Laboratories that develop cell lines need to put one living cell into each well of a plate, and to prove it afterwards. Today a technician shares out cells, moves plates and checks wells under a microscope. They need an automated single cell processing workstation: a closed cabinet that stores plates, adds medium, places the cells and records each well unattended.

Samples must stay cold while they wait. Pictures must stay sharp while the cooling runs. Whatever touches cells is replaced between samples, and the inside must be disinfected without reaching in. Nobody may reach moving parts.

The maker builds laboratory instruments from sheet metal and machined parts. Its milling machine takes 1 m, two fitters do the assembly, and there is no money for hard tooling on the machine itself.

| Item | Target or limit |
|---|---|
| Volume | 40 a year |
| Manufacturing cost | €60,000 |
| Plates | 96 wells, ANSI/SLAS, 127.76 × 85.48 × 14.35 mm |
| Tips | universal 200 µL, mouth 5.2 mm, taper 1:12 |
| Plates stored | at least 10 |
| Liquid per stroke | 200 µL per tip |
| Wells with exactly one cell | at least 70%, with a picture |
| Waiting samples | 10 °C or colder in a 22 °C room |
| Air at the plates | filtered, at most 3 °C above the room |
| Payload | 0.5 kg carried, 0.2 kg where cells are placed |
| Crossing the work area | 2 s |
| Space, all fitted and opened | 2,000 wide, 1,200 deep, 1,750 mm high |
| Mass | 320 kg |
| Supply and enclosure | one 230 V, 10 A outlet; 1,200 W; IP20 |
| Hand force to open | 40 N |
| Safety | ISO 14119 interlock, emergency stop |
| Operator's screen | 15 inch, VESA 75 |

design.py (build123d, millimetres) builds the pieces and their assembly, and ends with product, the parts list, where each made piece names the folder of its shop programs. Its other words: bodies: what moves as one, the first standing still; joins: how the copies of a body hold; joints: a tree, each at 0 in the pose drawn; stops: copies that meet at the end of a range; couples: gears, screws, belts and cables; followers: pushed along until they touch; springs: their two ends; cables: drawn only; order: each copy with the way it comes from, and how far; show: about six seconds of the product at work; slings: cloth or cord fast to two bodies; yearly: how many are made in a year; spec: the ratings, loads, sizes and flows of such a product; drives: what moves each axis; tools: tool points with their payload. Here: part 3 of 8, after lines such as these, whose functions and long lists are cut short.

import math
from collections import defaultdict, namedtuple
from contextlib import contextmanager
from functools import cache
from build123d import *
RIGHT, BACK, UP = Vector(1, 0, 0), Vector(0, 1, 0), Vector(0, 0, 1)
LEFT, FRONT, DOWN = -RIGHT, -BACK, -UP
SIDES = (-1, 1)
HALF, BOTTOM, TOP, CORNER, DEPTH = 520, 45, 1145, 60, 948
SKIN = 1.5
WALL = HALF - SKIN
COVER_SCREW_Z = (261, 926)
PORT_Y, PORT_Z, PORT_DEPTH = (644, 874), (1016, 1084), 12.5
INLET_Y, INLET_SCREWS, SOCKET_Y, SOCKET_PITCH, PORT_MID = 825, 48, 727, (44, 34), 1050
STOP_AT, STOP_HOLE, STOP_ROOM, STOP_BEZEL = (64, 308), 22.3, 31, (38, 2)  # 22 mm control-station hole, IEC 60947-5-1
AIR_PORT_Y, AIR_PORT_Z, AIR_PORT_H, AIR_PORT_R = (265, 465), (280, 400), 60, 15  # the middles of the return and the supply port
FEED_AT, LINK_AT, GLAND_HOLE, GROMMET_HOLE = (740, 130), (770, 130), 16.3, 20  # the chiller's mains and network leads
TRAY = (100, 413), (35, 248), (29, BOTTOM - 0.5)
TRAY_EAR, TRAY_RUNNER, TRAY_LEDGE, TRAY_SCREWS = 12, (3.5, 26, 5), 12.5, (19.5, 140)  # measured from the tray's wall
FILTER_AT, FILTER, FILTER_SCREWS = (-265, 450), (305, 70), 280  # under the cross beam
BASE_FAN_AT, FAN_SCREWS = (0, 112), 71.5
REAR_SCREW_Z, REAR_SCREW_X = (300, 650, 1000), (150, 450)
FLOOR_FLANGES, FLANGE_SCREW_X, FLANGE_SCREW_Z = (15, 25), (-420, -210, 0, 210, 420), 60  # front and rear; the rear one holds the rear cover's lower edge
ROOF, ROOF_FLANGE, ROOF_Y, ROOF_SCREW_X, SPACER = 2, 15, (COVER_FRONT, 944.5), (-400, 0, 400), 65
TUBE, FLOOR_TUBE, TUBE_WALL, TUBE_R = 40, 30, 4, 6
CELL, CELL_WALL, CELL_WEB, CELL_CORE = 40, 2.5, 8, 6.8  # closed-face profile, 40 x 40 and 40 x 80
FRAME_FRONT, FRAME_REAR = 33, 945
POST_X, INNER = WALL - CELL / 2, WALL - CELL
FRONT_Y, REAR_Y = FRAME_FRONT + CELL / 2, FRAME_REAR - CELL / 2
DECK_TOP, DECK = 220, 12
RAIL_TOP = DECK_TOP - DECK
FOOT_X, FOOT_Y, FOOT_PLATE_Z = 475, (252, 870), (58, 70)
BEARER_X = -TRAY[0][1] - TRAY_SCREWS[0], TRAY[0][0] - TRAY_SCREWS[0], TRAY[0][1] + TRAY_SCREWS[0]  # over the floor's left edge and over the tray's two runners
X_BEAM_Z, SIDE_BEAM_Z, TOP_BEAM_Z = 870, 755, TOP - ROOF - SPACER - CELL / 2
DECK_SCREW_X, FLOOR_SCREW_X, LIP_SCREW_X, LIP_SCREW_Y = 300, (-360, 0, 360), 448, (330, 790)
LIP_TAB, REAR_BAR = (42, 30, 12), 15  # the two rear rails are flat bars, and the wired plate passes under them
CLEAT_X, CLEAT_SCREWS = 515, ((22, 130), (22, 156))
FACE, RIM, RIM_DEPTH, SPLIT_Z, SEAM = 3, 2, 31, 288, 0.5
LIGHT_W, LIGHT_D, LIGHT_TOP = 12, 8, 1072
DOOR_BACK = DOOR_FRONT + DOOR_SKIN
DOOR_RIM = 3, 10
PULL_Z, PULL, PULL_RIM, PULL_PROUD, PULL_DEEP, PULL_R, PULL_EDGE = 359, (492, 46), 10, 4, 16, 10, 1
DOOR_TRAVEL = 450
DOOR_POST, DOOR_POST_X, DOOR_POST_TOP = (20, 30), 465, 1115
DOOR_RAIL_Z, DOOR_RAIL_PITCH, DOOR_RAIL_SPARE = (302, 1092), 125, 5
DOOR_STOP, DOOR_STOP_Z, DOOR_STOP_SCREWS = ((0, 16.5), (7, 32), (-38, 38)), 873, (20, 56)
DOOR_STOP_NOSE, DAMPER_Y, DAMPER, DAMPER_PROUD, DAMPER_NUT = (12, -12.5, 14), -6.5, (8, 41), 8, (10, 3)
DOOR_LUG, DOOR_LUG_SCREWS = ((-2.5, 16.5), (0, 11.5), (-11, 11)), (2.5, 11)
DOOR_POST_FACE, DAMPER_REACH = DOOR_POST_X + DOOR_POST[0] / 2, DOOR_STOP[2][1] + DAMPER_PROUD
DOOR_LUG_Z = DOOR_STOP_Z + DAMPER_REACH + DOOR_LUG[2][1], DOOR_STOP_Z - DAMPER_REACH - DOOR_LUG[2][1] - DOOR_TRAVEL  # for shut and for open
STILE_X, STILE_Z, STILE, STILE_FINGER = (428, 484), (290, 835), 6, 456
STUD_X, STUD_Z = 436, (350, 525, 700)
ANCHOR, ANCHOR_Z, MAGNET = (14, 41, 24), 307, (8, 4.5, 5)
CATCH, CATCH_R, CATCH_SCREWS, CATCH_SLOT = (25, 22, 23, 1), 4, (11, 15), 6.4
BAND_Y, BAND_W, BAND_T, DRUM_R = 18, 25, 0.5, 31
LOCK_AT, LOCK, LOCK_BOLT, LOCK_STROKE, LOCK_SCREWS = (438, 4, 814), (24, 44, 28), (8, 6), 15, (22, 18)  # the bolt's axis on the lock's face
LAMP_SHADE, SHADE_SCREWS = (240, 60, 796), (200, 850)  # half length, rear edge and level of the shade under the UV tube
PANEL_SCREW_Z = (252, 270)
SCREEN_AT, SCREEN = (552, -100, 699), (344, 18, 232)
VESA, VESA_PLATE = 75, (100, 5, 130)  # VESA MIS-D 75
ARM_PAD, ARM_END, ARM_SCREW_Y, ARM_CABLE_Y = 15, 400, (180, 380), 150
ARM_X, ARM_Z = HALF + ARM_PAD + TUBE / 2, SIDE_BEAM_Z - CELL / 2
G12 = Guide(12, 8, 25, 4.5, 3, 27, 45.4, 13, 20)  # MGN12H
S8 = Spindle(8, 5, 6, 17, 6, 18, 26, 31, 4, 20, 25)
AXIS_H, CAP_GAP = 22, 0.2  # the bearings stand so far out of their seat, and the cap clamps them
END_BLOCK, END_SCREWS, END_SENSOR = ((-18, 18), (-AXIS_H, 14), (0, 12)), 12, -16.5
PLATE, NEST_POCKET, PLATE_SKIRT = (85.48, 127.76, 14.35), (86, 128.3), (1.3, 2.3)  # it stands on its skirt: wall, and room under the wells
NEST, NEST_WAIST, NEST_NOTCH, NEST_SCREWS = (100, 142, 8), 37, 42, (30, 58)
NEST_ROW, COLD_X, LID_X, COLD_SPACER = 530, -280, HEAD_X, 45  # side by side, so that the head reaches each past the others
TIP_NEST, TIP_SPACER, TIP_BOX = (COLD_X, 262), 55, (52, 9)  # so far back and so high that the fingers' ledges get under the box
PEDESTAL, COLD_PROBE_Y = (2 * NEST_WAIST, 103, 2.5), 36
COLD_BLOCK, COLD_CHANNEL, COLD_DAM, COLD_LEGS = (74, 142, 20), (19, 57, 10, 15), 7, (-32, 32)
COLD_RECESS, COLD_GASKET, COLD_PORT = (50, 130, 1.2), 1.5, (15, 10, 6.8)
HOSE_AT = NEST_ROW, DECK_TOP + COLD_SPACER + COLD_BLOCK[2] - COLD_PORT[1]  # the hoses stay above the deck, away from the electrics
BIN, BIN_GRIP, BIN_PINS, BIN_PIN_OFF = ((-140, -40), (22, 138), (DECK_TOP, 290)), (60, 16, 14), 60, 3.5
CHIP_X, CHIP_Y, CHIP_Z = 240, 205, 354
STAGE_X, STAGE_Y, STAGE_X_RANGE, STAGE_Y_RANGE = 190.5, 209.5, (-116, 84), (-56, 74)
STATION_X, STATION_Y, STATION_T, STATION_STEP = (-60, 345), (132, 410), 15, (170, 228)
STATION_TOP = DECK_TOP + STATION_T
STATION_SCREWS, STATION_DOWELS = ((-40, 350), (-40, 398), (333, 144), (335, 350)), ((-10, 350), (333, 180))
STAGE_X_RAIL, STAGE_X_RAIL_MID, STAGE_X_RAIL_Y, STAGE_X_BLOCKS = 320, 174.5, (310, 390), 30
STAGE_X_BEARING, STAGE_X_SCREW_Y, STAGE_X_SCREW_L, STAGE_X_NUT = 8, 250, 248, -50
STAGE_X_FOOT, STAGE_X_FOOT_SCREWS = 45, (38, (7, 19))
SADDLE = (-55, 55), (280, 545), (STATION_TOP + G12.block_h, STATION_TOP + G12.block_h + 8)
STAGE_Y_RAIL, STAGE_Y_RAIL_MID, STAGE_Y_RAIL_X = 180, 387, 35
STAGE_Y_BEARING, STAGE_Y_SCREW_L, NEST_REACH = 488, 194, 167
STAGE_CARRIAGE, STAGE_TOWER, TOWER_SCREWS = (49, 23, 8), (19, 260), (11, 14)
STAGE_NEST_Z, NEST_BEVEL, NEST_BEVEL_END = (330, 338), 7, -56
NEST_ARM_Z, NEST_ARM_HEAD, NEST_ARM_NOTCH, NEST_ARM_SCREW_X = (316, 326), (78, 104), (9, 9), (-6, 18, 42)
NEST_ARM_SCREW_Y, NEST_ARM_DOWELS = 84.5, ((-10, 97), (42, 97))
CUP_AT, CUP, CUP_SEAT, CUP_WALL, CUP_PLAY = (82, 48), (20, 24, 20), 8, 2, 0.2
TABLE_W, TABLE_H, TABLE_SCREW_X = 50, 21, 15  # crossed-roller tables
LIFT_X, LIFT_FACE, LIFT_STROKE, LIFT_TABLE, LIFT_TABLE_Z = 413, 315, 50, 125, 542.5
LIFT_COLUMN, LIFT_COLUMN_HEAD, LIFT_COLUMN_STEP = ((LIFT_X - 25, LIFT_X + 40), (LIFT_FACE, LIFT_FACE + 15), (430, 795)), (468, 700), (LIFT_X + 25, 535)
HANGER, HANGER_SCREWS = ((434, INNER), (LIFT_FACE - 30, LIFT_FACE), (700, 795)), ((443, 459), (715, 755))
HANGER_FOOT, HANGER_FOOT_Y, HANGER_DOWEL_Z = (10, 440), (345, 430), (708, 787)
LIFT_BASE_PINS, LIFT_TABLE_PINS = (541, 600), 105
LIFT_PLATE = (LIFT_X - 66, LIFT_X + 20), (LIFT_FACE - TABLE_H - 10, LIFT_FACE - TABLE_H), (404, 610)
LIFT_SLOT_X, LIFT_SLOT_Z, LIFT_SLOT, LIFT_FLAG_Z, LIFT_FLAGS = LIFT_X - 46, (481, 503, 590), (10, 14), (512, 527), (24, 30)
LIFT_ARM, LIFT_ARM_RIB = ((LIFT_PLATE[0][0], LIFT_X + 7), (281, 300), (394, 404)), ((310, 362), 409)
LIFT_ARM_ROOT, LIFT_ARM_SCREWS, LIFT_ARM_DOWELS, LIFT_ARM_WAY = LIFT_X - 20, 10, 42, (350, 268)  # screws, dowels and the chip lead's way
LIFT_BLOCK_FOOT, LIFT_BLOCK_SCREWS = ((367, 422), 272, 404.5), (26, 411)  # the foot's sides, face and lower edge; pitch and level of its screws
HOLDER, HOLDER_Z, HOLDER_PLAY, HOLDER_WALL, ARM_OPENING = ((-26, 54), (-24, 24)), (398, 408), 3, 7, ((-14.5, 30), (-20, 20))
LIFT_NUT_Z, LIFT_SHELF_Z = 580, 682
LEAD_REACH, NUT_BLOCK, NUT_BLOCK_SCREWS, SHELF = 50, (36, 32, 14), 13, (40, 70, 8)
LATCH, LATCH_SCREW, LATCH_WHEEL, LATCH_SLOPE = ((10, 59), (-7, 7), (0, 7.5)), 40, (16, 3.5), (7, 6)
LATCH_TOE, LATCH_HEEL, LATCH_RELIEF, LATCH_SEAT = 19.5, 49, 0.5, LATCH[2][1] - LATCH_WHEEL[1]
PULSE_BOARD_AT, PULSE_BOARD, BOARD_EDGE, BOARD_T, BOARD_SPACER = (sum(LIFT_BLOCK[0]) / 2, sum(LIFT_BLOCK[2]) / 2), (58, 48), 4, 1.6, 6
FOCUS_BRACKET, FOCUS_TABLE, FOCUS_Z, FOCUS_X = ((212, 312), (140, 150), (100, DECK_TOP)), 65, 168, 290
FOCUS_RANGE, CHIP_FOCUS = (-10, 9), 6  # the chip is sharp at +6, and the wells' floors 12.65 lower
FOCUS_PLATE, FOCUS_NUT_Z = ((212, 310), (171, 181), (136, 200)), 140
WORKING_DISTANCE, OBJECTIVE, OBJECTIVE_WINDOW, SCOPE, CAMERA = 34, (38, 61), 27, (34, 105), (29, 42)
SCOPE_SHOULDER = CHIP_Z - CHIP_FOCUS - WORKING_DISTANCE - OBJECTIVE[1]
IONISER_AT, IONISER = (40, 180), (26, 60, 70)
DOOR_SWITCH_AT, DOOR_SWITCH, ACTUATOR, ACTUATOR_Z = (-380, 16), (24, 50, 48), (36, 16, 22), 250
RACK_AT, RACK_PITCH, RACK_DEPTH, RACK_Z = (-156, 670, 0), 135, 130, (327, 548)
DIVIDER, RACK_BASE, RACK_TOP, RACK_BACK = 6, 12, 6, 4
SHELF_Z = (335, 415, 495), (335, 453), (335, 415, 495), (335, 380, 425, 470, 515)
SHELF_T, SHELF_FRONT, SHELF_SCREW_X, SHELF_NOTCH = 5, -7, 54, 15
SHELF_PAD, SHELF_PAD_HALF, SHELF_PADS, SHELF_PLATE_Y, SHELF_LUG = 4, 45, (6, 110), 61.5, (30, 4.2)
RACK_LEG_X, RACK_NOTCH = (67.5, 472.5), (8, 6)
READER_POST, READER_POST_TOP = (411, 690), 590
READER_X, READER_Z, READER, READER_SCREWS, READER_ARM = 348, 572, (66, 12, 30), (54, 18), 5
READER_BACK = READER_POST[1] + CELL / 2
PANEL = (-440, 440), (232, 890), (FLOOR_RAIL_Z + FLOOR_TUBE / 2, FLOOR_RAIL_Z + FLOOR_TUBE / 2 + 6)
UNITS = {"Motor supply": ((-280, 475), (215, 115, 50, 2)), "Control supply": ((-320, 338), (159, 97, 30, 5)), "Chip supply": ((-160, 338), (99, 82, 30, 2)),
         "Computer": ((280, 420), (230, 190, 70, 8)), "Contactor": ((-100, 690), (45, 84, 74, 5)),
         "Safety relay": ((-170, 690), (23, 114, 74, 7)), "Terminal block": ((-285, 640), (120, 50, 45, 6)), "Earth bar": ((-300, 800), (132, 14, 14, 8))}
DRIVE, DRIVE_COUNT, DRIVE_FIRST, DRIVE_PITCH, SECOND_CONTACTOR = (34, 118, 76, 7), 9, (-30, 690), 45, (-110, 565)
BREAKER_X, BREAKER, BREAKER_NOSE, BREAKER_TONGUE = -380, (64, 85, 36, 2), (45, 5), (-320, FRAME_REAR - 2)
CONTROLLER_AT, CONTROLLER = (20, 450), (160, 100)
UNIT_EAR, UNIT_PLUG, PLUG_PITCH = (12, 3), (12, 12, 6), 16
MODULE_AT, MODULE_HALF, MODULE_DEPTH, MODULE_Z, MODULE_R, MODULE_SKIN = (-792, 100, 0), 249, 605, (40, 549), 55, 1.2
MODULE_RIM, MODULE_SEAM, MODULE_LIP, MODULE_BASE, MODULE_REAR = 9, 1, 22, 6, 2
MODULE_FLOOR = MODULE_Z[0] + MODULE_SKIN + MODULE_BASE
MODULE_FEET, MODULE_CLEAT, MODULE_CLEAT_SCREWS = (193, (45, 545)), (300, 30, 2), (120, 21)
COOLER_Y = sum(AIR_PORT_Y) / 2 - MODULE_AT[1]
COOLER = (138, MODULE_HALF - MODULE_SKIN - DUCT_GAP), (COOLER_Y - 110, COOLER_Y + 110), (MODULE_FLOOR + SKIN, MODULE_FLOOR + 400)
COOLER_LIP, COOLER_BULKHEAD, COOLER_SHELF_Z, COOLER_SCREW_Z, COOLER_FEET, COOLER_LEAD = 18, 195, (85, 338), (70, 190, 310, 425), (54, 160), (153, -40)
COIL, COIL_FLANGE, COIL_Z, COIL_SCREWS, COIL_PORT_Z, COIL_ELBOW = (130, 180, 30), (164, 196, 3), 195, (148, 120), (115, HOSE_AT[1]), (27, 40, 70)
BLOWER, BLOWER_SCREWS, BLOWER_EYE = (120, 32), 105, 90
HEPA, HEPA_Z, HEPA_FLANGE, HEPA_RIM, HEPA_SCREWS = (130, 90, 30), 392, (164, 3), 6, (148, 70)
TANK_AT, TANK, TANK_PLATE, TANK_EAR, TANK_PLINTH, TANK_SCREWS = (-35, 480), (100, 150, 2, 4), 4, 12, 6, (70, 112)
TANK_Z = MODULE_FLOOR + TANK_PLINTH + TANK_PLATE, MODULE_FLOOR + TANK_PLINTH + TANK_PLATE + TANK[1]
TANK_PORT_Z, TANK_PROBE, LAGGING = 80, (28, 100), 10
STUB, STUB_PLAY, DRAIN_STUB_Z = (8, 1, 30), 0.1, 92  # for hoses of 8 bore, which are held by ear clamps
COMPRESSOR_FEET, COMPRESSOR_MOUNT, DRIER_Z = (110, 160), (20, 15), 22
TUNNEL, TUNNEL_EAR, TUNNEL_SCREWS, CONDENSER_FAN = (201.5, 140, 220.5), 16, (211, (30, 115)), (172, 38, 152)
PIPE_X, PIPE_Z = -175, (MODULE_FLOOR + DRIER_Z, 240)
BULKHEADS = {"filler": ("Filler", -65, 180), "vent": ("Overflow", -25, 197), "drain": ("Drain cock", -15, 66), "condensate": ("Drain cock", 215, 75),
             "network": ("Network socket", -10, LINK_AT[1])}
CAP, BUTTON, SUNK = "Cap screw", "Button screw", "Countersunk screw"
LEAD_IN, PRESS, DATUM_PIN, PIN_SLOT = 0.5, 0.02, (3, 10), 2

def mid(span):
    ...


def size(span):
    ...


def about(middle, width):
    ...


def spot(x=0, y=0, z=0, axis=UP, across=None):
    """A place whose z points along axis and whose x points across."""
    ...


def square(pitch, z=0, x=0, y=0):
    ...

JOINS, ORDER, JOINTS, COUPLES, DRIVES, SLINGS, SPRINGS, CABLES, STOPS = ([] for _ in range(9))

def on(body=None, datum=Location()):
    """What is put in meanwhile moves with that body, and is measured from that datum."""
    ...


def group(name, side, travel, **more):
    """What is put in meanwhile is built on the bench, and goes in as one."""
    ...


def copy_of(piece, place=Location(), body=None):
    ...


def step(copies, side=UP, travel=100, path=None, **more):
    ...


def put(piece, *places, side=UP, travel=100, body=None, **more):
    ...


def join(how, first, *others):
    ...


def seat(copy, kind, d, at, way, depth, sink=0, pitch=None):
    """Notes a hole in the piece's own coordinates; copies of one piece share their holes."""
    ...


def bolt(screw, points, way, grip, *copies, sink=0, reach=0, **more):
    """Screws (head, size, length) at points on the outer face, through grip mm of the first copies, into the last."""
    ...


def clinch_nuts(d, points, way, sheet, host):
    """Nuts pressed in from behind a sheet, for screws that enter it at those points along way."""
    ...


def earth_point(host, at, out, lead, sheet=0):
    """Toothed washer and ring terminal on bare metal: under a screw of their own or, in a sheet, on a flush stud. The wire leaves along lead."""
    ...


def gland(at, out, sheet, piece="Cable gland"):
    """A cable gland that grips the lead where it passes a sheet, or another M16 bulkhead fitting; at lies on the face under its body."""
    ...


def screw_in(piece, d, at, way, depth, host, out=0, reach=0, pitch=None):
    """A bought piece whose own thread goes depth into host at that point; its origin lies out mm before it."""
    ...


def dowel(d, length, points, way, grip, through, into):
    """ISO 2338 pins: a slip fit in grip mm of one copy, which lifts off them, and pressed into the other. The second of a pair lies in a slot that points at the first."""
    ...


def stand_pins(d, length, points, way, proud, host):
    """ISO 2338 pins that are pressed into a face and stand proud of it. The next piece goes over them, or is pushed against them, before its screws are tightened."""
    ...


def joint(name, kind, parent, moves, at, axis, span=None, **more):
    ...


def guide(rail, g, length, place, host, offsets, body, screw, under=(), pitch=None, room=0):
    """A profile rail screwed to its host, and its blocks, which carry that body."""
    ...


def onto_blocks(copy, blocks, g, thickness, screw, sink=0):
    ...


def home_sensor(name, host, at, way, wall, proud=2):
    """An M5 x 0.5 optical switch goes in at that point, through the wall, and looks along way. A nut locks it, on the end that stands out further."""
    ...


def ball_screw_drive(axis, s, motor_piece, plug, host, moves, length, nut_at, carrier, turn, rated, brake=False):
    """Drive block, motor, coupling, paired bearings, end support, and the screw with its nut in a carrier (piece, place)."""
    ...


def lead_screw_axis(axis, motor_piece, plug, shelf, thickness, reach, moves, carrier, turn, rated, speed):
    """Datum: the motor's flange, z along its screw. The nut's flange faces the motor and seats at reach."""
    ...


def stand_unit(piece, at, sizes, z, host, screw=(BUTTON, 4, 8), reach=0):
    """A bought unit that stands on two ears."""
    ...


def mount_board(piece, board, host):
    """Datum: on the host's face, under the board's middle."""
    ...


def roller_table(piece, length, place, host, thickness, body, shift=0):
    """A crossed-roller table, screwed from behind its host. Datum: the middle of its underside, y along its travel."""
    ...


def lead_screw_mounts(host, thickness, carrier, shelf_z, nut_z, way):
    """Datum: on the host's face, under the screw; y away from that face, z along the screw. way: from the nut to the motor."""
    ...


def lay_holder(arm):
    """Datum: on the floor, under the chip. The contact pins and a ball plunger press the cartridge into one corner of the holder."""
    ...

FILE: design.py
def lay_print_station():
    with group("stage and optics", UP, 150, path=[UP * 190, FRONT * 650]):
        base = put("Station base")
        blocks = [b for y in STAGE_X_RAIL_Y for b in guide("Stage X rail", G12, STAGE_X_RAIL, Pos(STAGE_X_RAIL_MID, y, STATION_TOP), base, [STAGE_X - STAGE_X_RAIL_MID + s * STAGE_X_BLOCKS for s in SIDES], "saddle", (CAP, 3, 10))]
        joint("stage x", "slide", "frame", "saddle", (STAGE_X, mid(STAGE_X_RAIL_Y), SADDLE[2][0]), RIGHT, STAGE_X_RANGE)
        saddle = put("Saddle", Pos(STAGE_X, 0, 0), body="saddle")
        onto_blocks(saddle, blocks, G12, size(SADDLE[2]), (CAP, 3, 8), 3.2)
        with on(datum=spot(STAGE_X_BEARING, STAGE_X_SCREW_Y, STATION_TOP + AXIS_H, RIGHT)):
            nut_at = STAGE_X + STAGE_X_NUT - STAGE_X_BEARING
            # 0.4 N m on a lead of 5 mm
            bracket, support = ball_screw_drive("stage x", S8, "Stage motor", FRONT, base, "saddle", STAGE_X_SCREW_L, nut_at, ("Stage nut bracket", Pos(0, 0, nut_at)), -1, 360)
            bolt((CAP, 4, 12), [(STAGE_X_FOOT_SCREWS[0], 7, nut_at + z) for z in STAGE_X_FOOT_SCREWS[1]], FRONT, 8, bracket, saddle, sink=2)
            home_sensor("stage x", support, (0, END_SENSOR, STAGE_X_SCREW_L + END_BLOCK[2][1]), DOWN, END_BLOCK[2][1])
        with on("saddle", Pos(STAGE_X, 0, 0)):
            middle = STAGE_Y + NEST_REACH
            blocks = [b for s in SIDES for b in guide("Stage Y rail", G12, STAGE_Y_RAIL, spot(s * STAGE_Y_RAIL_X, STAGE_Y_RAIL_MID, SADDLE[2][1], UP, BACK), saddle, [middle - STAGE_Y_RAIL_MID], "nest", (CAP, 3, 10))]
            joint("stage y", "slide", "saddle", "nest", (0, middle, SADDLE[2][1] + G12.h), BACK, STAGE_Y_RANGE)
            with on(datum=spot(0, STAGE_Y_BEARING, SADDLE[2][1] + AXIS_H, FRONT)):
                nut_at = STAGE_Y_BEARING - middle - STAGE_CARRIAGE[1]
                carrier = "Stage carriage", spot(0, -SADDLE[2][1] - AXIS_H, nut_at + STAGE_CARRIAGE[1], BACK)
                carriage, support = ball_screw_drive("stage y", S8, "Stage motor", RIGHT, saddle, "nest", STAGE_Y_SCREW_L, nut_at, carrier, 1, 360)
                home_sensor("stage y", support, (0, END_SENSOR, STAGE_Y_SCREW_L + END_BLOCK[2][1]), DOWN, END_BLOCK[2][1])
            with on("nest", Pos(0, STAGE_Y, 0)):
                onto_blocks(carriage, blocks, G12, STAGE_CARRIAGE[2], (CAP, 3, 8), 3.2)
                with group("nest", UP, 30):
                    arm, nest, notched = put("Nest arm"), put("Stage nest", Pos(0, 0, STAGE_NEST_Z[1])), NEST_ARM_Z[0] + NEST_ARM_NOTCH[1]
                    dowel(4, 16, [(*at, STAGE_NEST_Z[1]) for at in NEST_ARM_DOWELS], DOWN, size(STAGE_NEST_Z), nest, arm)
                    bolt((CAP, 4, 12), [(x, NEST_ARM_SCREW_Y, notched) for x in NEST_ARM_SCREW_X], UP, STAGE_NEST_Z[0] - notched, arm, nest)
                dowel(4, 16, [(0, NEST_REACH + s * TOWER_SCREWS[1], NEST_ARM_Z[1]) for s in SIDES], DOWN, size(NEST_ARM_Z), arm, carriage)
                bolt((CAP, 4, 12), [(a * TOWER_SCREWS[0], NEST_REACH + b * TOWER_SCREWS[1], NEST_ARM_Z[1]) for a in SIDES for b in SIDES], DOWN, size(NEST_ARM_Z), arm, carriage, sink=4.5)
                join("rests", put("Waste cup", Pos(*CUP_AT, STAGE_NEST_Z[1]), travel=20), nest)

        # The microscope looks up through the nest at the chip
        with group("microscope", DOWN, 120):
            bracket, face, thickness = put("Focus bracket"), FOCUS_BRACKET[1][1], size(FOCUS_BRACKET[1])
            table = roller_table("Focus table", FOCUS_TABLE, spot(CHIP_X, face, FOCUS_Z + mid(FOCUS_RANGE), BACK), bracket, thickness, "optics", mid(FOCUS_RANGE))
            joint("focus", "slide", "frame", "optics", (CHIP_X, face + TABLE_H / 2, FOCUS_Z), UP, FOCUS_RANGE)
            with on("optics"):
                plate = put("Focus plate", side=BACK)
                bolt((CAP, 4, 12), [(CHIP_X + a * TABLE_SCREW_X, FOCUS_PLATE[1][1], FOCUS_Z + b * 12) for a in SIDES for b in SIDES], FRONT, 10, plate, table, sink=4.5)
                tube = put("Microscope tube", Pos(CHIP_X, CHIP_Y, SCOPE_SHOULDER), side=BACK)
                bolt((CAP, 4, 16), [(CHIP_X + a * 22, CHIP_Y - SCOPE[0] / 2, FOCUS_Z + b * 24) for a in SIDES for b in SIDES], FRONT, 7, tube, plate)
                put("Objective", Pos(CHIP_X, CHIP_Y, SCOPE_SHOULDER), travel=20)
                put("Camera", Pos(CHIP_X, CHIP_Y, SCOPE_SHOULDER - SCOPE[1]), side=DOWN, travel=20)
            with on(datum=Pos(FOCUS_X, face, 0)):
                nut_block, shelf = lead_screw_mounts(bracket, thickness, plate, FOCUS_BRACKET[2][0], FOCUS_NUT_Z, -1)
                with on(datum=Pos(0, LEAD_REACH, FOCUS_BRACKET[2][0])):
                    lead_screw_axis("focus", "Focus motor", RIGHT, shelf, SHELF[2], FOCUS_NUT_Z - FOCUS_BRACKET[2][0], "optics", nut_block, -1, 100, 2)
            home_sensor("focus", bracket, (FOCUS_X, FOCUS_BRACKET[1][0], FOCUS_PLATE[2][1] - 2), BACK, thickness, 6)
        bolt((CAP, 5, 20), [(x, mid(FOCUS_BRACKET[1]), STATION_TOP) for x in about(mid(FOCUS_BRACKET[0]), 70)], DOWN, STATION_T, base, bracket, sink=5.5)
    dowel(6, 24, [(x, y, STATION_TOP) for x, y in STATION_DOWELS], DOWN, STATION_T, base, "Deck-1")
    bolt((CAP, 6, 20), [(x, y, STATION_TOP) for x, y in STATION_SCREWS], DOWN, STATION_T, base, "Deck-1", sink=6.5, reach=130)

    with group("cartridge lift", FRONT, 100):
        column, thickness, front = put("Lift column"), size(LIFT_COLUMN[1]), LIFT_PLATE[1][0]
        hanger = put("Lift hanger", side=FRONT)
        dowel(6, 24, [(mid(HANGER_SCREWS[0]), LIFT_COLUMN[1][1], z) for z in HANGER_DOWEL_Z], FRONT, thickness, column, hanger)
        bolt((CAP, 5, 25), [(x, LIFT_COLUMN[1][1], z) for x in HANGER_SCREWS[0] for z in HANGER_SCREWS[1]], FRONT, thickness, column, hanger)
        home_sensor("lift", column, (LIFT_COLUMN[0][1] - 7, LIFT_COLUMN[1][1], LIFT_FLAG_Z[1] + LIFT_STROKE), FRONT, thickness, 0.5)
        edge = (TABLE_W + DATUM_PIN[0]) / 2
        stand_pins(*DATUM_PIN, [(LIFT_X + edge, LIFT_FACE, z) for z in LIFT_BASE_PINS], BACK, 4, column)
        table = roller_table("Lift table", LIFT_TABLE, spot(LIFT_X, LIFT_FACE, LIFT_TABLE_Z, FRONT), column, thickness, "lift", -LIFT_STROKE / 2)
        joint("lift", "slide", "frame", "lift", (LIFT_X, LIFT_FACE - TABLE_H / 2, LIFT_TABLE_Z), UP, (0, LIFT_STROKE))
        with on("lift"):
            with group("lift plate", FRONT, 100):
                plate = put("Lift plate")
                stand_pins(*DATUM_PIN, [(LIFT_X - edge, LIFT_PLATE[1][1], z) for z in about(LIFT_TABLE_Z - LIFT_STROKE / 2, LIFT_TABLE_PINS)], FRONT, 5, plate)
            bolt((CAP, 4, 12), [(LIFT_X + a * (TABLE_SCREW_X - 2), front, LIFT_TABLE_Z - LIFT_STROKE / 2 + b * 36) for a in SIDES for b in SIDES], BACK, 10, plate, table, sink=4.5)
            for z, length in zip(LIFT_FLAG_Z, LIFT_FLAGS):
                seat(plate, "reamed", 3, Vector(LIFT_PLATE[0][1], mid(LIFT_PLATE[1]), z), LEFT, 9)
                join("press", put(f"Dowel 3x{length}", spot(LIFT_PLATE[0][1] - 9, mid(LIFT_PLATE[1]), z, RIGHT), side=RIGHT, travel=15), plate)
            arm = put("Lift arm", side=DOWN)
            dowel(4, 16, [(x, mid(LIFT_PLATE[1]), LIFT_ARM[2][0]) for x in about(LIFT_ARM_ROOT, LIFT_ARM_DOWELS)], UP, size(LIFT_ARM[2]), arm, plate)
            bolt((CAP, 4, 16), [(x, mid(LIFT_PLATE[1]), LIFT_ARM[2][0]) for x in about(LIFT_ARM_ROOT, LIFT_ARM_SCREWS)], UP, size(LIFT_ARM[2]), arm, plate, sink=4.5)
            with on(datum=Pos(CHIP_X, CHIP_Y, 0)):
                holder = lay_holder(arm)
            with on(datum=spot(PULSE_BOARD_AT[0], front, PULSE_BOARD_AT[1], FRONT)):
                mount_board("Pulse board", PULSE_BOARD, plate)
            with group("lift block", FRONT, 30):
                cover = put("Lift block")
                join("glue", put("Light pipe", side=FRONT, travel=10), cover)  # clear epoxy; the lamp behind it is lit while the chip has power
            face, (pitch, z) = LIFT_BLOCK_FOOT[1], LIFT_BLOCK_SCREWS
            bolt((CAP, 3, 14), [(x, face, z) for x in about(LIFT_ARM_ROOT, pitch)], BACK, front - face, cover, plate, sink=3.5)
        with on(datum=spot(LIFT_X, LIFT_FACE, 0, UP, LEFT)):
            nut_block, shelf = lead_screw_mounts(column, thickness, plate, LIFT_SHELF_Z, LIFT_NUT_Z, 1)
            with on(datum=spot(0, LEAD_REACH, LIFT_SHELF_Z + SHELF[2], DOWN)):
                lead_screw_axis("lift", "Lift motor", RIGHT, shelf, SHELF[2], LIFT_SHELF_Z + SHELF[2] - LIFT_NUT_Z - NUT_BLOCK[2], "lift", nut_block, 1, 180, 20)
    beam, webs, foot = "Right side beam-1", about(SIDE_BEAM_Z, CELL), INNER - HANGER_FOOT[0]  # the lift comes off from inside, and goes back on its dowels
    dowel(5, 20, [(foot, y, z) for y, z in zip(HANGER_FOOT_Y, webs[::-1])], RIGHT, HANGER_FOOT[0], hanger, beam)
    bolt((CAP, 5, 20), [(foot, y, z) for y, z in zip(HANGER_FOOT_Y, webs)], RIGHT, HANGER_FOOT[0], hanger, beam)
    bolt((CAP, 5, 30), [(HANGER[0][0], mid(HANGER[1]), z) for z in webs], RIGHT, size(HANGER[0]), hanger, beam, sink=size(HANGER[0]) - 20)
    join("rests", put("Microplate", Pos(STAGE_X, STAGE_Y, STAGE_NEST_Z[1]), travel=20, body="nest"), nest)
    with on("lift", Pos(CHIP_X, CHIP_Y, HOLDER_Z[1])):
        with group("cartridge", UP, 80):
            cartridge = put("Cartridge")
            join("glue", put("Print chip", side=DOWN, travel=70), cartridge)
        latch = put("Cartridge latch", travel=20)  # half a turn of the wheel frees it, and a quarter turn takes its toe off the flange
        seat(latch, "clear", 4, Vector(LATCH_SCREW, 0, LATCH_SEAT), DOWN, LATCH_SEAT)
        screw_in("Thumb screw", 4, (LATCH_SCREW, 0, 0), DOWN, 8, holder, LATCH_SEAT)


def nest_screws(z, every=False):
    return [(a * NEST_SCREWS[0], b * NEST_SCREWS[1], z) for a in SIDES for b in (SIDES if every else (a,))]


def welded_pan(trough, end, ys):
    """A bent trough, closed by two end plates that are TIG welded all along its edge."""
    copy = put(trough)
    for y, side in (ys[0], FRONT), (ys[1] - SKIN, BACK):
        join("weld", copy, put(end, Pos(0, y, 0), side=side))
    return copy


def lay_deck():
    deck, thickness = "Deck-1", NEST[2]
    with on(datum=Pos(*RACK_AT)):
        base_z, columns = RACK_Z[0] - RACK_BASE, range(len(SHELF_Z) + 1)
        with group("rack", UP, 10):
            base = put("Rack base")
            dividers = put("Rack divider", *[Pos(k * RACK_PITCH, 0, RACK_Z[0]) for k in columns])
            back = put("Rack back", side=BACK)
            for k, divider in enumerate(dividers):
                bolt((CAP, 3, 12), [(k * RACK_PITCH, 20, base_z)], UP, RACK_BASE, base, divider, sink=6)
                bolt((BUTTON, 3, 10), [(k * RACK_PITCH, RACK_DEPTH + RACK_BACK, z) for z in (RACK_Z[0] + 30, RACK_Z[1] - 20)], FRONT, RACK_BACK, back, divider)
        for k, x in enumerate(RACK_LEG_X):
            bolt((CAP, 8, 20), [(x, y, RACK_Z[0]) for y in about(RACK_DEPTH / 2, CELL)], DOWN, RACK_BASE, base, f"Rack leg-{k + 1}", sink=8.5)
        places = [((k + 0.5) * RACK_PITCH, z) for k, levels in enumerate(SHELF_Z) for z in levels]
        shelves = put("Rack shelf", *[Pos(x, 0, z) for x, z in places], side=FRONT, travel=140)
        for (x, z), shelf in zip(places, shelves):
            bolt((BUTTON, 4, 12), [(x + s * SHELF_SCREW_X, RACK_DEPTH + RACK_BACK, z + (SHELF_PAD - SHELF_T) / 2) for s in SIDES], FRONT, RACK_BACK, back, shelf)
        top = put("Rack top", travel=5)
        for k, divider in enumerate(dividers):
            bolt((SUNK, 3, 12), [(k * RACK_PITCH, 20, RACK_Z[1] + RACK_TOP)], DOWN, RACK_TOP, top, divider)
    with group("reader", BACK, 30):
        arm, reader = put("Reader arm"), put("Barcode reader", Pos(READER_X, READER_BACK, READER_Z), side=FRONT, travel=30)
        bolt((BUTTON, 4, 8), [(x, READER_BACK - UNIT_EAR[1], READER_Z) for x in about(READER_X, READER_SCREWS[0])], BACK, UNIT_EAR[1], reader, arm)
    bolt((BUTTON, 4, 12), [(READER_POST[0], READER_BACK + READER_ARM, z) for z in about(READER_Z, READER_SCREWS[1])], FRONT, READER_ARM, arm, "Reader post-1")
    stand_unit("Ioniser", IONISER_AT, IONISER, DECK_TOP, deck, (BUTTON, 4, 10), 130)

    for at, leg, height, load in ((LID_X, NEST_ROW), "Spacer", SPACER, None), (TIP_NEST, "Tip nest spacer", TIP_SPACER, "Tip box"):  # the empty nest is the lid rest
        with on(datum=Pos(*at, DECK_TOP)):
            spacers = [screw_in(leg, 4, p, DOWN, 8, deck, reach=120) for p in nest_screws(0)]
            nest = put("Deck nest", Pos(0, 0, height + thickness))
            for p, spacer in zip(nest_screws(height + thickness), spacers):
                bolt((SUNK, 4, 16), [p], DOWN, thickness, nest, spacer, reach=100)
            if load:
                join("rests", put(load, Pos(0, 0, height + thickness)), nest)
    with on(datum=Pos(COLD_X, NEST_ROW, DECK_TOP)):
        top = COLD_SPACER + COLD_BLOCK[2]
        spacers = [screw_in("Cold block spacer", 4, (0, y, 0), DOWN, 8, deck, reach=120) for y in COLD_LEGS]
        join("rests", put("Cold block tray"), deck)  # it catches the dew, and what drips when a hose is uncoupled
        cold = put("Cold block", Pos(0, 0, top))
        for y, spacer in zip(COLD_LEGS, spacers):
            bolt((CAP, 4, 20), [(0, y, top)], DOWN, COLD_BLOCK[2], cold, spacer, sink=6)
        put("Cold block gasket", Pos(0, 0, top - COLD_RECESS[2]))  # the nest squeezes it by a fifth, and seats on the rim
        nest = put("Cold nest", Pos(0, 0, top + thickness))
        bolt((SUNK, 4, 16), nest_screws(top + thickness, True), DOWN, thickness, nest, cold)
        bolt((SUNK, 4, 16), [(s * NEST_SCREWS[0], 0, top + thickness + PEDESTAL[2]) for s in SIDES], DOWN, thickness + PEDESTAL[2], nest, cold)
        for s in SIDES:
            screw_in("Hose nipple", 8, (-COLD_BLOCK[0] / 2, s * COLD_PORT[0], top - COLD_PORT[1]), RIGHT, 8, cold)
        screw_in("Block probe", 6, (-COLD_BLOCK[0] / 2, COLD_PROBE_Y, top - COLD_PORT[1]), RIGHT, 8, cold)
        join("rests", put("Microplate", Pos(0, 0, top + thickness + PEDESTAL[2] - PLATE_SKIRT[1])), nest)
    # The bin stands loose between six pins, and lifts out by the slots in its ends
    xs, ys = (about(mid(span), size(span) + 2 * BIN_PIN_OFF) for span in BIN[:2])
    for x, y in [(x, y) for x in about(mid(xs), BIN_PINS) for y in ys] + [(x, mid(ys)) for x in xs]:
        seat(deck, "reamed", 6, Vector(x, y, DECK_TOP), DOWN, DECK)
        join("press", put("Dowel 6x24", Pos(x, y, RAIL_TOP)), deck)
    with group("tip bin", UP, 20):
        waste = welded_pan("Tip bin", "Bin end", BIN[1])
    join("rests", waste, deck)
    with on(datum=Pos(*DOOR_SWITCH_AT, 0) * Rot(0, 0, 90)):
        stand_unit("Door switch", (0, 0), DOOR_SWITCH, DECK_TOP, deck, (BUTTON, 4, 10), 100)
    lamp = put("UV lamp", Pos(0, FRONT_Y, X_BEAM_Z - CELL), side=DOWN, travel=30)
    bolt((BUTTON, 4, 10), [(s * 232, FRONT_Y, X_BEAM_Z - CELL - UNIT_EAR[1]) for s in SIDES], UP, UNIT_EAR[1], lamp, "Front X beam-1")
    shade = put("Lamp shade", side=FRONT)
    bolt((BUTTON, 4, 10), [(s * SHADE_SCREWS[0], FRAME_FRONT - SKIN, SHADE_SCREWS[1]) for s in SIDES], BACK, SKIN, shade, "Front X beam-1")


def lay_electrics():
    """The plate is wired on the bench. With the rear cover off and three screws out, it draws back on its runners."""
    top = PANEL[2][1]
    with group("electrics", BACK, 720):
        plate = put("Electrical plate")
        with on(datum=Pos(*CONTROLLER_AT, top)):
            mount_board("Controller board", CONTROLLER, plate)
        for piece, (at, sizes) in UNITS.items():
            stand_unit(piece, at, sizes, top, plate, reach=120)
        with on(datum=Pos(BREAKER_X, FRAME_REAR - SEAM - BREAKER[0] / 2, 0) * Rot(0, 0, 90)):
            stand_unit("Breaker", (0, 0), BREAKER, top, plate, reach=120)
        stand_unit("Contactor", SECOND_CONTACTOR, UNITS["Contactor"][1], top, plate, reach=120)
        for k in range(DRIVE_COUNT):
            stand_unit("Stepper drive", (DRIVE_FIRST[0] + k * DRIVE_PITCH, DRIVE_FIRST[1]), DRIVE, top, plate, reach=120)
        earth_point(plate, (-170, UNITS["Earth bar"][0][1], top), UP, LEFT)
    bolt((BUTTON, 4, 10), [(x, FOOT_Y[1], top) for x in FLOOR_SCREW_X], DOWN, size(PANEL[2]), plate, "Floor rail-2", path=[UP * 70, BACK * 120])
    ys = about(mid(TRAY[1]), TRAY_SCREWS[1])
    with group("floor", DOWN, 100):
        floor = put("Floor")
        clinch_nuts(4, [(x, FRAME_REAR, FLANGE_SCREW_Z) for x in FLANGE_SCREW_X], FRONT, SKIN, floor)
        earth_point(floor, (-244, 920, BOTTOM + SKIN), UP, LEFT, SKIN)
    for k, y in enumerate(FOOT_Y):
        bolt((BUTTON, 4, 6), [(x, y, BOTTOM) for x in FLOOR_SCREW_X], UP, SKIN, floor, f"Floor rail-{k + 1}")
    bolt((BUTTON, 3, 6), [(BEARER_X[0], y, BOTTOM) for y in ys], UP, SKIN, floor, "Floor bearer-1")
    # The drip tray is a drawer: it hangs in two runners, which are screwed through the floor to the frame, and goes in as far as the head of a floor screw
    runners = put("Tray runner", *[spot(x, mid(TRAY[1]), BOTTOM, UP, RIGHT * s) for s, x in zip(SIDES, TRAY[0])], side=DOWN)
    for k, runner in enumerate(runners, 1):
        seats = [(BEARER_X[k], y, BOTTOM - TRAY_RUNNER[2]) for y in ys]
        bolt((BUTTON, 3, 12), seats, UP, TRAY_RUNNER[2] + SKIN, runner, floor, f"Floor bearer-{k + 1}")
    with group("drip tray", FRONT, size(TRAY[1]) + 10):
        tray = welded_pan("Drip tray", "Tray end", TRAY[1])
    join("rests", tray, *runners)

def lay_front():
    stops, beside_post = [], lambda s, y, z: Pos(s * DOOR_POST_FACE, y, z) * Rot(0, 90 - s * 90, 0)
    posts = put("Door post", *[Pos(s * DOOR_POST_X, FACE + DOOR_POST[1] / 2, mid((DECK_TOP, DOOR_POST_TOP))) for s in SIDES], side=FRONT)
    for s, post in zip(SIDES, posts):
        bolt((CAP, 6, 20), [(s * DOOR_POST_X, FACE + DOOR_POST[1] / 2, RAIL_TOP)], UP, DECK, "Deck-1", post)
        for beam, z in (("Front X beam-1", X_BEAM_Z + CELL / 2), ("Front top beam-1", TOP_BEAM_Z)):
            bolt((CAP, 5, 30), [(s * DOOR_POST_X, FACE, z)], BACK, DOOR_POST[1], post, beam, sink=9)
        axle = (s * (STILE_X[0] - BAND_T - DRUM_R), FRAME_FRONT - 26, X_BEAM_Z + CELL / 2)
        drum = put("Spring drum", spot(*axle, BACK), side=FRONT)
        bolt((BUTTON, 5, 35), [axle], BACK, 26, drum, "Front X beam-1")
        with on(datum=beside_post(s, 0, DOOR_STOP_Z)):
            stops.append(put("Door stop", side=RIGHT, travel=20))
            bolt((CAP, 5, 20), [(DOOR_STOP[0][1], DOOR_STOP_SCREWS[0], z) for z in about(0, DOOR_STOP_SCREWS[1])], LEFT, DOOR_STOP[0][1], stops[-1], post, sink=5.5)
        # Each catch is set in its slots to meet its magnet as the door meets its stop
        for way, z in (DOWN, ANCHOR_Z), (UP, ANCHOR_Z + DOOR_TRAVEL):
            with on(datum=spot(s * (DOOR_POST_X - DOOR_POST[0] / 2), BAND_Y, z + way.Z * (ANCHOR[2] / 2 + MAGNET[1]), way, LEFT * s)):
                put("Door catch", side=RIGHT, travel=20)
                bolt((BUTTON, 3, 8), [(CATCH[3], y, CATCH_SCREWS[1]) for y in about(0, CATCH_SCREWS[0])], LEFT, CATCH[3], post)
    # The lock's bolt goes into the right stile: into one hole to keep the door shut until the axes stand, into another to hold it open.
    # Without power a quarter turn of a square key, from outside, draws the bolt and opens its monitoring contacts
    lock, lock_bolt = copy_of("Door lock", Pos(*LOCK_AT)), copy_of("Lock bolt", Pos(*LOCK_AT), "lock bolt")
    step([lock, lock_bolt], LEFT, 80)
    bolt((CAP, 4, 25), [(DOOR_POST_X - DOOR_POST[0] / 2 - LOCK[0], LOCK_SCREWS[0], z) for z in about(LOCK_AT[2], LOCK_SCREWS[1])], RIGHT, LOCK[0], lock, posts[1], sink=7)
    joint("lock", "slide", "frame", "lock bolt", LOCK_AT, FRONT, (0, LOCK_STROKE))
    DRIVES.append({"joint": "lock", "by": [lock, lock_bolt], "rated": 8, "peak": 12, "speed": 150})
    # Faces and rims are TIG welded from inside, dressed and painted
    with group("lower panel", FRONT, 100):
        panel = put("Lower panel")
        rim = put("Lower rim", side=BACK)
        join("weld", rim, panel)
        join("glue", panel, *put("Seal pad", *[Pos(0, (DOOR_BACK + DOOR_RIM[1]) / 2, 0) * Rot(0, 0, 90 - s * 90) for s in SIDES], side=FRONT))
    for k, s in enumerate(SIDES):
        bolt((BUTTON, 4, 10), [(s * DOOR_POST_X, 0, z) for z in PANEL_SCREW_Z], BACK, FACE, panel, posts[k])
        bolt((BUTTON, 4, 8), [(s * HALF, y, z) for y, z in CLEAT_SCREWS], LEFT * s, RIM, rim, f"Panel cleat-{k + 1}")
    with group("surround", FRONT, 100):
        surround = put("Surround")
        rim = put("Surround rim", side=BACK)
        join("weld", rim, surround)
        for s in SIDES:
            bar = put("Light bar", Pos(s * (HALF - RIM - 5), LIGHT_D, mid((SPLIT_Z, LIGHT_TOP))), side=BACK)
            join("glue", bar, rim, put("Diffuser", Pos(s * (HALF - LIGHT_W / 2), 0, mid((SPLIT_Z + SEAM, LIGHT_TOP))), side=FRONT))
    stiles = []
    for s, hand, post, stop in zip(SIDES, ("Left", "Right"), posts, stops):
        x, half = s * DOOR_POST_X, size(DOOR_RAIL_Z) / 2 - G12.block_l / 2 - DOOR_RAIL_SPARE
        blocks = guide("Door rail", G12, size(DOOR_RAIL_Z), spot(x, 0, mid(DOOR_RAIL_Z), FRONT, UP), post, (-half, half - DOOR_TRAVEL), "door", (CAP, 3, 12), (surround,), DOOR_RAIL_PITCH)
        dampers = []
        for out in UP, DOWN:
            at = s * (DOOR_POST_FACE + DOOR_STOP[0][1] - DOOR_STOP_NOSE[0] / 2), DAMPER_Y, DOOR_STOP_Z + out.Z * DOOR_STOP[2][1]
            dampers.append(screw_in("Door damper", DAMPER[0], at, -out, DOOR_STOP_NOSE[2], stop, DAMPER_PROUD, reach=20, pitch=1))
            put("Damper nut", spot(*at, out), side=out, travel=10)
        with on("door"):
            anchor_x = s * (STILE_X[0] + ANCHOR[0] / 2)
            with group(hand.lower() + " stile", FRONT, 100):
                stile = put(hand + " stile")
                anchor = put("Spring anchor", Pos(anchor_x, DOOR_BACK + STILE, ANCHOR_Z) * Rot(0, 90 - s * 90, 0), side=BACK)
                bolt((CAP, 3, 10), [(anchor_x, DOOR_BACK, ANCHOR_Z + k * 6) for k in SIDES], BACK, STILE, stile, anchor, sink=3.2)
                for way in DOWN, UP:
                    screw_in("Pot magnet", 3, (anchor_x, BAND_Y, ANCHOR_Z + way.Z * ANCHOR[2] / 2), -way, MAGNET[2], anchor)
                for z, damper, at in zip(DOOR_LUG_Z, dampers, (0, DOOR_TRAVEL)):
                    with on(datum=beside_post(s, DOOR_BACK + STILE, z)):
                        lug = put("Door lug", side=BACK, travel=20)
                        bolt((SUNK, 4, 16), [(DOOR_LUG_SCREWS[0], -STILE, k * DOOR_LUG_SCREWS[1] / 2) for k in SIDES], BACK, STILE, stile, lug)
                    STOPS.append({"joint": "door", "at": at, "between": [lug, damper]})
            onto_blocks(stile, blocks, G12, STILE, (CAP, 3, 6), 3.2)
        band_x = s * STILE_X[0]
        band = put("Spring band", spot(band_x, BAND_Y, ANCHOR_Z, UP, LEFT * s), in_place="wound")
        bolt((BUTTON, 3, 6), [(band_x - s * BAND_T, BAND_Y, ANCHOR_Z)], RIGHT * s, BAND_T, band, anchor)
        SPRINGS.append({"copy": band, "from": ["frame", [band_x, BAND_Y, X_BEAM_Z + CELL / 2]], "to": ["door", [band_x, BAND_Y, ANCHOR_Z]]})
        stiles.append(stile)
    with on("door"):
        studs = [(s * STUD_X, DOOR_BACK, z) for s in SIDES for z in STUD_Z]
        with group("door", FRONT, 50):
            skin = put("Door skin")
            rim = put("Door rim", side=BACK)
            join("weld", skin, rim)
            for stud in put("Weld stud", *[spot(*at, BACK) for at in studs], side=BACK):
                join("weld", skin, stud)
            pane = put("Door pane", side=BACK)
            join("glue", pane, skin, put("Door pull", Pos(0, DOOR_BACK, PULL_Z), side=FRONT))
            join("glue", put("Door magnet", Pos(DOOR_SWITCH_AT[0], DOOR_BACK, ACTUATOR_Z), side=BACK), skin)
            join("glue", rim, put("Door seal", side=BACK), put("Sill seal", side=BACK))
        for s, stile in zip(SIDES, stiles):
            for z in STUD_Z:
                seat(stile, "counterbored", 6, Vector(s * STUD_X, DOOR_BACK, z), BACK, STILE, 1)
            put("Nut M6", *[spot(s * STUD_X, DOOR_BACK + STILE, z, BACK) for z in STUD_Z], side=BACK, travel=140)
    joint("door", "slide", "frame", "door", (DOOR_POST_X, -G12.h, mid(DOOR_RAIL_Z)), UP, (0, DOOR_TRAVEL))


def lay_rear():
    rear = FRAME_REAR + SKIN
    with group("rear cover", BACK, 100):
        cover = put("Rear cover")
        for piece, (x, z), pitch in (("Fan filter", FILTER_AT, FILTER_SCREWS), ("Base fan", BASE_FAN_AT, FAN_SCREWS)):
            with on(datum=spot(x, FRAME_REAR, z, FRONT)):
                bolt((BUTTON, 4, 10), square(pitch, -SKIN), UP, SKIN, cover, put(piece))
        earth_point(cover, (-292, FRAME_REAR, 115), FRONT, UP, SKIN)
    for s, hand in zip(SIDES, ("Left", "Right")):
        bolt((BUTTON, 4, 10), [(s * POST_X, rear, z) for z in REAR_SCREW_Z], FRONT, SKIN, cover, hand + " rear post-1")
    bolt((BUTTON, 4, 6), [(x, rear, FLANGE_SCREW_Z) for x in FLANGE_SCREW_X], FRONT, SKIN, cover, "Floor-1")
    bolt((BUTTON, 4, 6), [(s * x, rear, RAIL_TOP - REAR_BAR / 2) for s in SIDES for x in REAR_SCREW_X], FRONT, SKIN, cover, "Rear rail-2")
    bolt((BUTTON, 4, 10), [(s * REAR_SCREW_X[0], rear, TOP_BEAM_Z) for s in SIDES], FRONT, SKIN, cover, "Rear top beam-1")


def lay_roof():
    """The roof comes off by itself, and lays open the gantry's motors, belts and chains."""
    places = [(x, y, beam) for y, beam in ((FRONT_Y, "Front top beam-1"), (REAR_Y, "Rear top beam-1")) for x in ROOF_SCREW_X]
    spacers = [screw_in("Spacer", 4, (x, y, TOP_BEAM_Z + CELL / 2), DOWN, 8, beam) for x, y, beam in places]
    with group("roof", UP, 100):
        roof = put("Roof", spot(0, mid(ROOF_Y), TOP, DOWN))
        earth_point(roof, (-410, 875, TOP - ROOF), DOWN, FRONT, ROOF)
    for (x, y, _), spacer in zip(places, spacers):
        bolt((BUTTON, 4, 8), [(x, y, TOP)], DOWN, ROOF, roof, spacer)


def lay_sides():
    for s, hand in zip(SIDES, ("Left", "Right")):
        with group(hand.lower() + " cover", RIGHT * s, 100):
            cover = put(hand + " cover")
            if s < 0:
                floor = -WALL + PORT_DEPTH
                tray = put("Port tray", spot(floor + SKIN, mid(PORT_Y), PORT_MID, LEFT, FRONT), side=RIGHT)
                join("weld", tray, cover)
                clinch_nuts(3, [(floor, INLET_Y, z) for z in about(PORT_MID, INLET_SCREWS)], RIGHT, SKIN, tray)
                inlet = put("Mains inlet", spot(floor, INLET_Y, PORT_MID, LEFT, FRONT), side=LEFT)
                bolt((BUTTON, 3, 8), [(floor - 3, INLET_Y, z) for z in about(PORT_MID, INLET_SCREWS)], RIGHT, 3, inlet, tray)
                sockets = put("Socket block", spot(floor + SKIN, SOCKET_Y, PORT_MID, LEFT, FRONT), side=RIGHT)
                bolt((BUTTON, 3, 8), [(floor, SOCKET_Y + k * SOCKET_PITCH[0] / 2, PORT_MID) for k in SIDES], RIGHT, SKIN, tray, sockets)
                for piece in "Stop button bezel", "Stop button":
                    put(piece, spot(-HALF, *STOP_AT, LEFT), side=LEFT)
                put("Stop button nut", spot(-WALL, *STOP_AT, RIGHT), side=RIGHT)
                for at in FEED_AT, LINK_AT:
                    gland((-HALF, *at), LEFT, SKIN)
            earth_point(cover, (s * WALL, UNITS["Earth bar"][0][1], 118), LEFT * s, UP, SKIN)
            pane = put(hand + " pane", side=LEFT * s)
            join("glue", pane, cover)
            if s < 0:
                join("press", put("Cable bush", spot(-WALL, *HOSE_AT, LEFT, UP), side=LEFT), pane)
                join("glue", pane, *put("Duct seal", *[spot(-WALL, mid(AIR_PORT_Y), z, LEFT) for z in AIR_PORT_Z], side=LEFT))
        for end, y in (("front", FRONT_Y), ("rear", REAR_Y)):
            bolt((BUTTON, 4, 10), [(s * HALF, y, z) for z in COVER_SCREW_Z], LEFT * s, SKIN, cover, f"{hand} {end} post-1")
        for k, y in enumerate(LIP_SCREW_Y):
            bolt((BUTTON, 4, 8), [(s * LIP_SCREW_X, y, BOTTOM)], UP, SKIN, cover, f"Lip tab-{s + k + 2}")

    join("press", put("Wall grommet", spot(INNER, ARM_CABLE_Y, ARM_Z, LEFT), side=LEFT, travel=10), "Right side beam-1")
    join("press", put("Wall grommet", spot(HALF, ARM_CABLE_Y, ARM_Z, RIGHT), side=RIGHT, travel=10), "Right cover-1")
    pad = put("Screen arm pad", side=RIGHT)
    with group("screen arm", RIGHT, 100):
        arm = put("Screen arm", spot(ARM_X, mid((SCREEN_AT[1] + SCREEN[1] + VESA_PLATE[1], ARM_END)), ARM_Z, BACK))
        plate = put("VESA plate", spot(SCREEN_AT[0], SCREEN_AT[1] + SCREEN[1], SCREEN_AT[2], BACK), side=FRONT)
        join("weld", plate, arm)
        join("press", put("Wall grommet", spot(ARM_X - TUBE / 2, ARM_CABLE_Y, ARM_Z, LEFT), side=LEFT, travel=10), arm)
    bolt((CAP, 5, 30), [(ARM_X + TUBE / 2, y, ARM_Z) for y in ARM_SCREW_Y], LEFT, TUBE + ARM_PAD + SKIN, arm, pad, "Right cover-1", "Right side beam-1", sink=TUBE - TUBE_WALL)
    with on(datum=spot(SCREEN_AT[0], SCREEN_AT[1] + SCREEN[1], SCREEN_AT[2], FRONT)):
        bolt((BUTTON, 4, 12), square(VESA, -VESA_PLATE[1]), UP, VESA_PLATE[1], plate, put("Screen"))


def module_end(piece, y, way):
    """A panel with a cleat under the hood and one on the base; y: its inner face. Gives each cleat and its screws."""
    panel, found = put(piece), []
    for z, up in (MODULE_FLOOR, UP), (MODULE_Z[1] - MODULE_SKIN, DOWN):
        cleat = put("Module cleat", spot(0, y + way.Y * MODULE_CLEAT[1] / 2, z, up, way.cross(up)), side=way)
        join("weld", panel, cleat)
        screws = [(s * MODULE_CLEAT_SCREWS[0], y + way.Y * MODULE_CLEAT_SCREWS[1]) for s in SIDES]
        clinch_nuts(4, [(*at, z) for at in screws], up, MODULE_CLEAT[2], cleat)
        found.append((cleat, screws))
    earth_point(cleat, (0, screws[0][1], z - MODULE_CLEAT[2]), DOWN, way, MODULE_CLEAT[2])
    return panel, found


def lay_tunnel(base):
    """The fan draws room air from the vent through the whole condenser, and its exhaust can only leave by the rear."""
    (_, depth, pitch), face, middle = CONDENSER_FAN, TUNNEL[1] + MODULE_SKIN, MODULE_FLOOR + TUNNEL[2] / 2
    corners = [(x, z) for x in about(0, pitch) for z in about(middle, pitch)]
    with group("condenser tunnel", UP, 240):
        tunnel, plate = put("Condenser tunnel"), put("Fan plate", side=BACK)
        join("weld", tunnel, plate)
        clinch_nuts(4, [(x, face, z) for x, z in corners], FRONT, MODULE_SKIN, plate)
        join("press", plate, *put("Wall grommet", *[spot(PIPE_X, face, z, BACK) for z in PIPE_Z], side=BACK, travel=10))
        fan = put("Condenser fan", spot(0, face, middle, BACK), side=BACK)
        bolt((CAP, 4, 45), [(x, face + depth, z) for x, z in corners], FRONT, depth, fan, plate)
    bolt((BUTTON, 4, 6), [(s * TUNNEL_SCREWS[0], y, MODULE_FLOOR + MODULE_SKIN) for s in SIDES for y in TUNNEL_SCREWS[1]], DOWN, MODULE_SKIN, tunnel, base)


def lay_compressor(at, base):
    feet, top = [(x, y) for x in about(at[0], COMPRESSOR_FEET[0]) for y in about(at[1], COMPRESSOR_FEET[1])], MODULE_FLOOR + COMPRESSOR_MOUNT[1]
    mounts = [screw_in("Compressor mount", 5, (*foot, MODULE_FLOOR), DOWN, MODULE_BASE, base) for foot in feet]
    compressor = put("Compressor", Pos(*at, top), travel=30)
    for foot, mount in zip(feet, mounts):
        bolt((BUTTON, 5, 8), [(*foot, top + UNIT_EAR[1])], DOWN, UNIT_EAR[1], compressor, mount)


def lay_tank(base):
    """TIG welded all round and pressure tested, then lagged."""
    (side, _, wall, _), (under, top), half = TANK, TANK_Z, TANK[0] / 2
    with on(datum=Pos(*TANK_AT, 0)):
        plinth = put("Tank plinth", travel=20)
        with group("tank", UP, 30):
            floor, body = put("Tank floor"), put("Tank body")
            lid = put("Tank lid")
            join("weld", body, floor, lid)
            for at, out in tank_ports():
                seat(body, "plain", STUB[0] + STUB_PLAY, at, -out, wall)
                join("weld", put("Tank stub", spot(*(at - out * wall), out), side=out, travel=10), body)
            screw_in("Tank probe", 6, (0, TANK_PROBE[0], top + TANK_PLATE), DOWN, TANK_PLATE, lid, reach=TANK_PROBE[1])
            for piece, out in ("Tank side pad", LEFT), ("Tank side pad", RIGHT), ("Tank front pad", FRONT), ("Tank rear pad", BACK):  # contact adhesive
                join("glue", put(piece, spot(*(out * half), out, UP.cross(out)), side=out, travel=40), body)
            join("glue", put("Tank top pad", Pos(0, 0, top + TANK_PLATE), travel=40), lid)
        screws = [(x, y, MODULE_FLOOR - MODULE_BASE) for x in about(0, TANK_SCREWS[0]) for y in about(0, TANK_SCREWS[1])]
        for x, y, _ in screws:
            seat(plinth, "clear", 4, Vector(x, y, MODULE_FLOOR), UP, TANK_PLINTH)
        bolt((BUTTON, 4, 16), screws, UP, MODULE_BASE + TANK_PLINTH, base, floor)


def tank_ports():
    """Outlet, return, filler, vent and drain, on the tank's walls."""
    rear = [(Vector(x - TANK_AT[0], TANK[0] / 2, z), BACK) for _, x, z in (BULKHEADS["filler"], BULKHEADS["vent"], BULKHEADS["drain"])]
    return [(out * TANK[0] / 2 + UP * TANK_PORT_Z, out) for out in (LEFT, RIGHT)] + rear


def on_cooler(x, pitches, z):
    """Four points on a face across the cooler, about its middle."""
    return [(x, y, height) for y in about(COOLER_Y, pitches[0]) for height in about(z, pitches[1])]


def lay_cooler(base):
    """The casing is TIG welded, and its lower shelf is the condensate pan. With the cover off, filter, blower and coil come out to the left."""
    (left, right), (front, back), (under, top) = COOLER
    feet = [(x, y) for x in about(mid(COOLER[0]), COOLER_FEET[0]) for y in about(COOLER_Y, COOLER_FEET[1])]
    lips = [(y, z) for y in about(COOLER_Y, back - front - COOLER_LIP - 4) for z in COOLER_SCREW_Z]
    coil_screws, filter_screws = on_cooler(COOLER_BULKHEAD, COIL_SCREWS, COIL_Z), on_cooler(COOLER_BULKHEAD, HEPA_SCREWS, HEPA_Z)
    with group("air cooler", UP, 30):
        with group("cooler casing", UP, 30):
            casing = put("Cooler casing")
            clinch_nuts(4, [(left, *at) for at in lips], RIGHT, SKIN, casing)
        with group("cooler floor", DOWN, 30):
            floor = put("Cooler floor")
            clinch_nuts(4, [(*at, MODULE_FLOOR) for at in feet], UP, SKIN, floor)
        pan = put("Cooler shelf", Pos(0, 0, COOLER_SHELF_Z[0]), travel=400)
        deck = put("Cooler shelf", Pos(0, 0, COOLER_SHELF_Z[1]), travel=120)
        with group("cooler bulkhead", UP, 400, path=[LEFT * 5, UP * 400]):
            bulkhead = put("Cooler bulkhead")
            clinch_nuts(4, coil_screws + filter_screws, RIGHT, SKIN, bulkhead)
        lid, stub = put("Cooler top", travel=20), put("Drain stub", spot(BULKHEADS["condensate"][1], back - SKIN, DRAIN_STUB_Z, BACK), side=BACK, travel=10)
        seat(casing, "plain", STUB[0] + STUB_PLAY, Vector(BULKHEADS["condensate"][1], back, DRAIN_STUB_Z), FRONT, SKIN)
        join("weld", casing, floor, pan, deck, bulkhead, lid, stub)
        join("weld", bulkhead, pan, deck)
        join("press", casing, *put("Wall grommet", *[spot(COOLER_BULKHEAD - COIL_FLANGE[2] - COIL_ELBOW[0], back, z, BACK) for z in COIL_PORT_Z], side=BACK, travel=10))
        join("press", lid, put("Wall grommet", Pos(COOLER_LEAD[0], COOLER_Y + COOLER_LEAD[1], top + SKIN), travel=10))
        shroud = COOLER_BULKHEAD - COIL_FLANGE[2]
        coil = put("Cooling coil", spot(COOLER_BULKHEAD, COOLER_Y, COIL_Z, RIGHT), side=LEFT, travel=100)
        bolt((BUTTON, 4, 8), on_cooler(shroud, COIL_SCREWS, COIL_Z), RIGHT, COIL_FLANGE[2], coil, bulkhead, reach=60)
        blower = put("Blower", spot(shroud - BLOWER[1], COOLER_Y, COIL_Z, RIGHT), side=LEFT, travel=60)
        bolt((CAP, 4, 40), on_cooler(shroud - BLOWER[1], (BLOWER_SCREWS, BLOWER_SCREWS), COIL_Z), RIGHT, BLOWER[1], blower, coil)
        cassette = put("Filter cassette", spot(COOLER_BULKHEAD, COOLER_Y, HEPA_Z, RIGHT), side=LEFT, travel=70)
        bolt((BUTTON, 4, 8), on_cooler(COOLER_BULKHEAD - HEPA_FLANGE[1], HEPA_SCREWS, HEPA_Z), RIGHT, HEPA_FLANGE[1], cassette, bulkhead, reach=60)
        bolt((BUTTON, 4, 6), [(left - SKIN, *at) for at in lips], RIGHT, SKIN, put("Cooler cover", side=LEFT, travel=20), casing)
        join("glue", casing, *put("Duct seal", *[spot(right, COOLER_Y, z, RIGHT) for z in AIR_PORT_Z], side=RIGHT))  # the hood squeezes them by a third, as the pane does its own
    bolt((BUTTON, 4, 10), [(*at, MODULE_FLOOR - MODULE_BASE) for at in feet], UP, MODULE_BASE, base, floor)
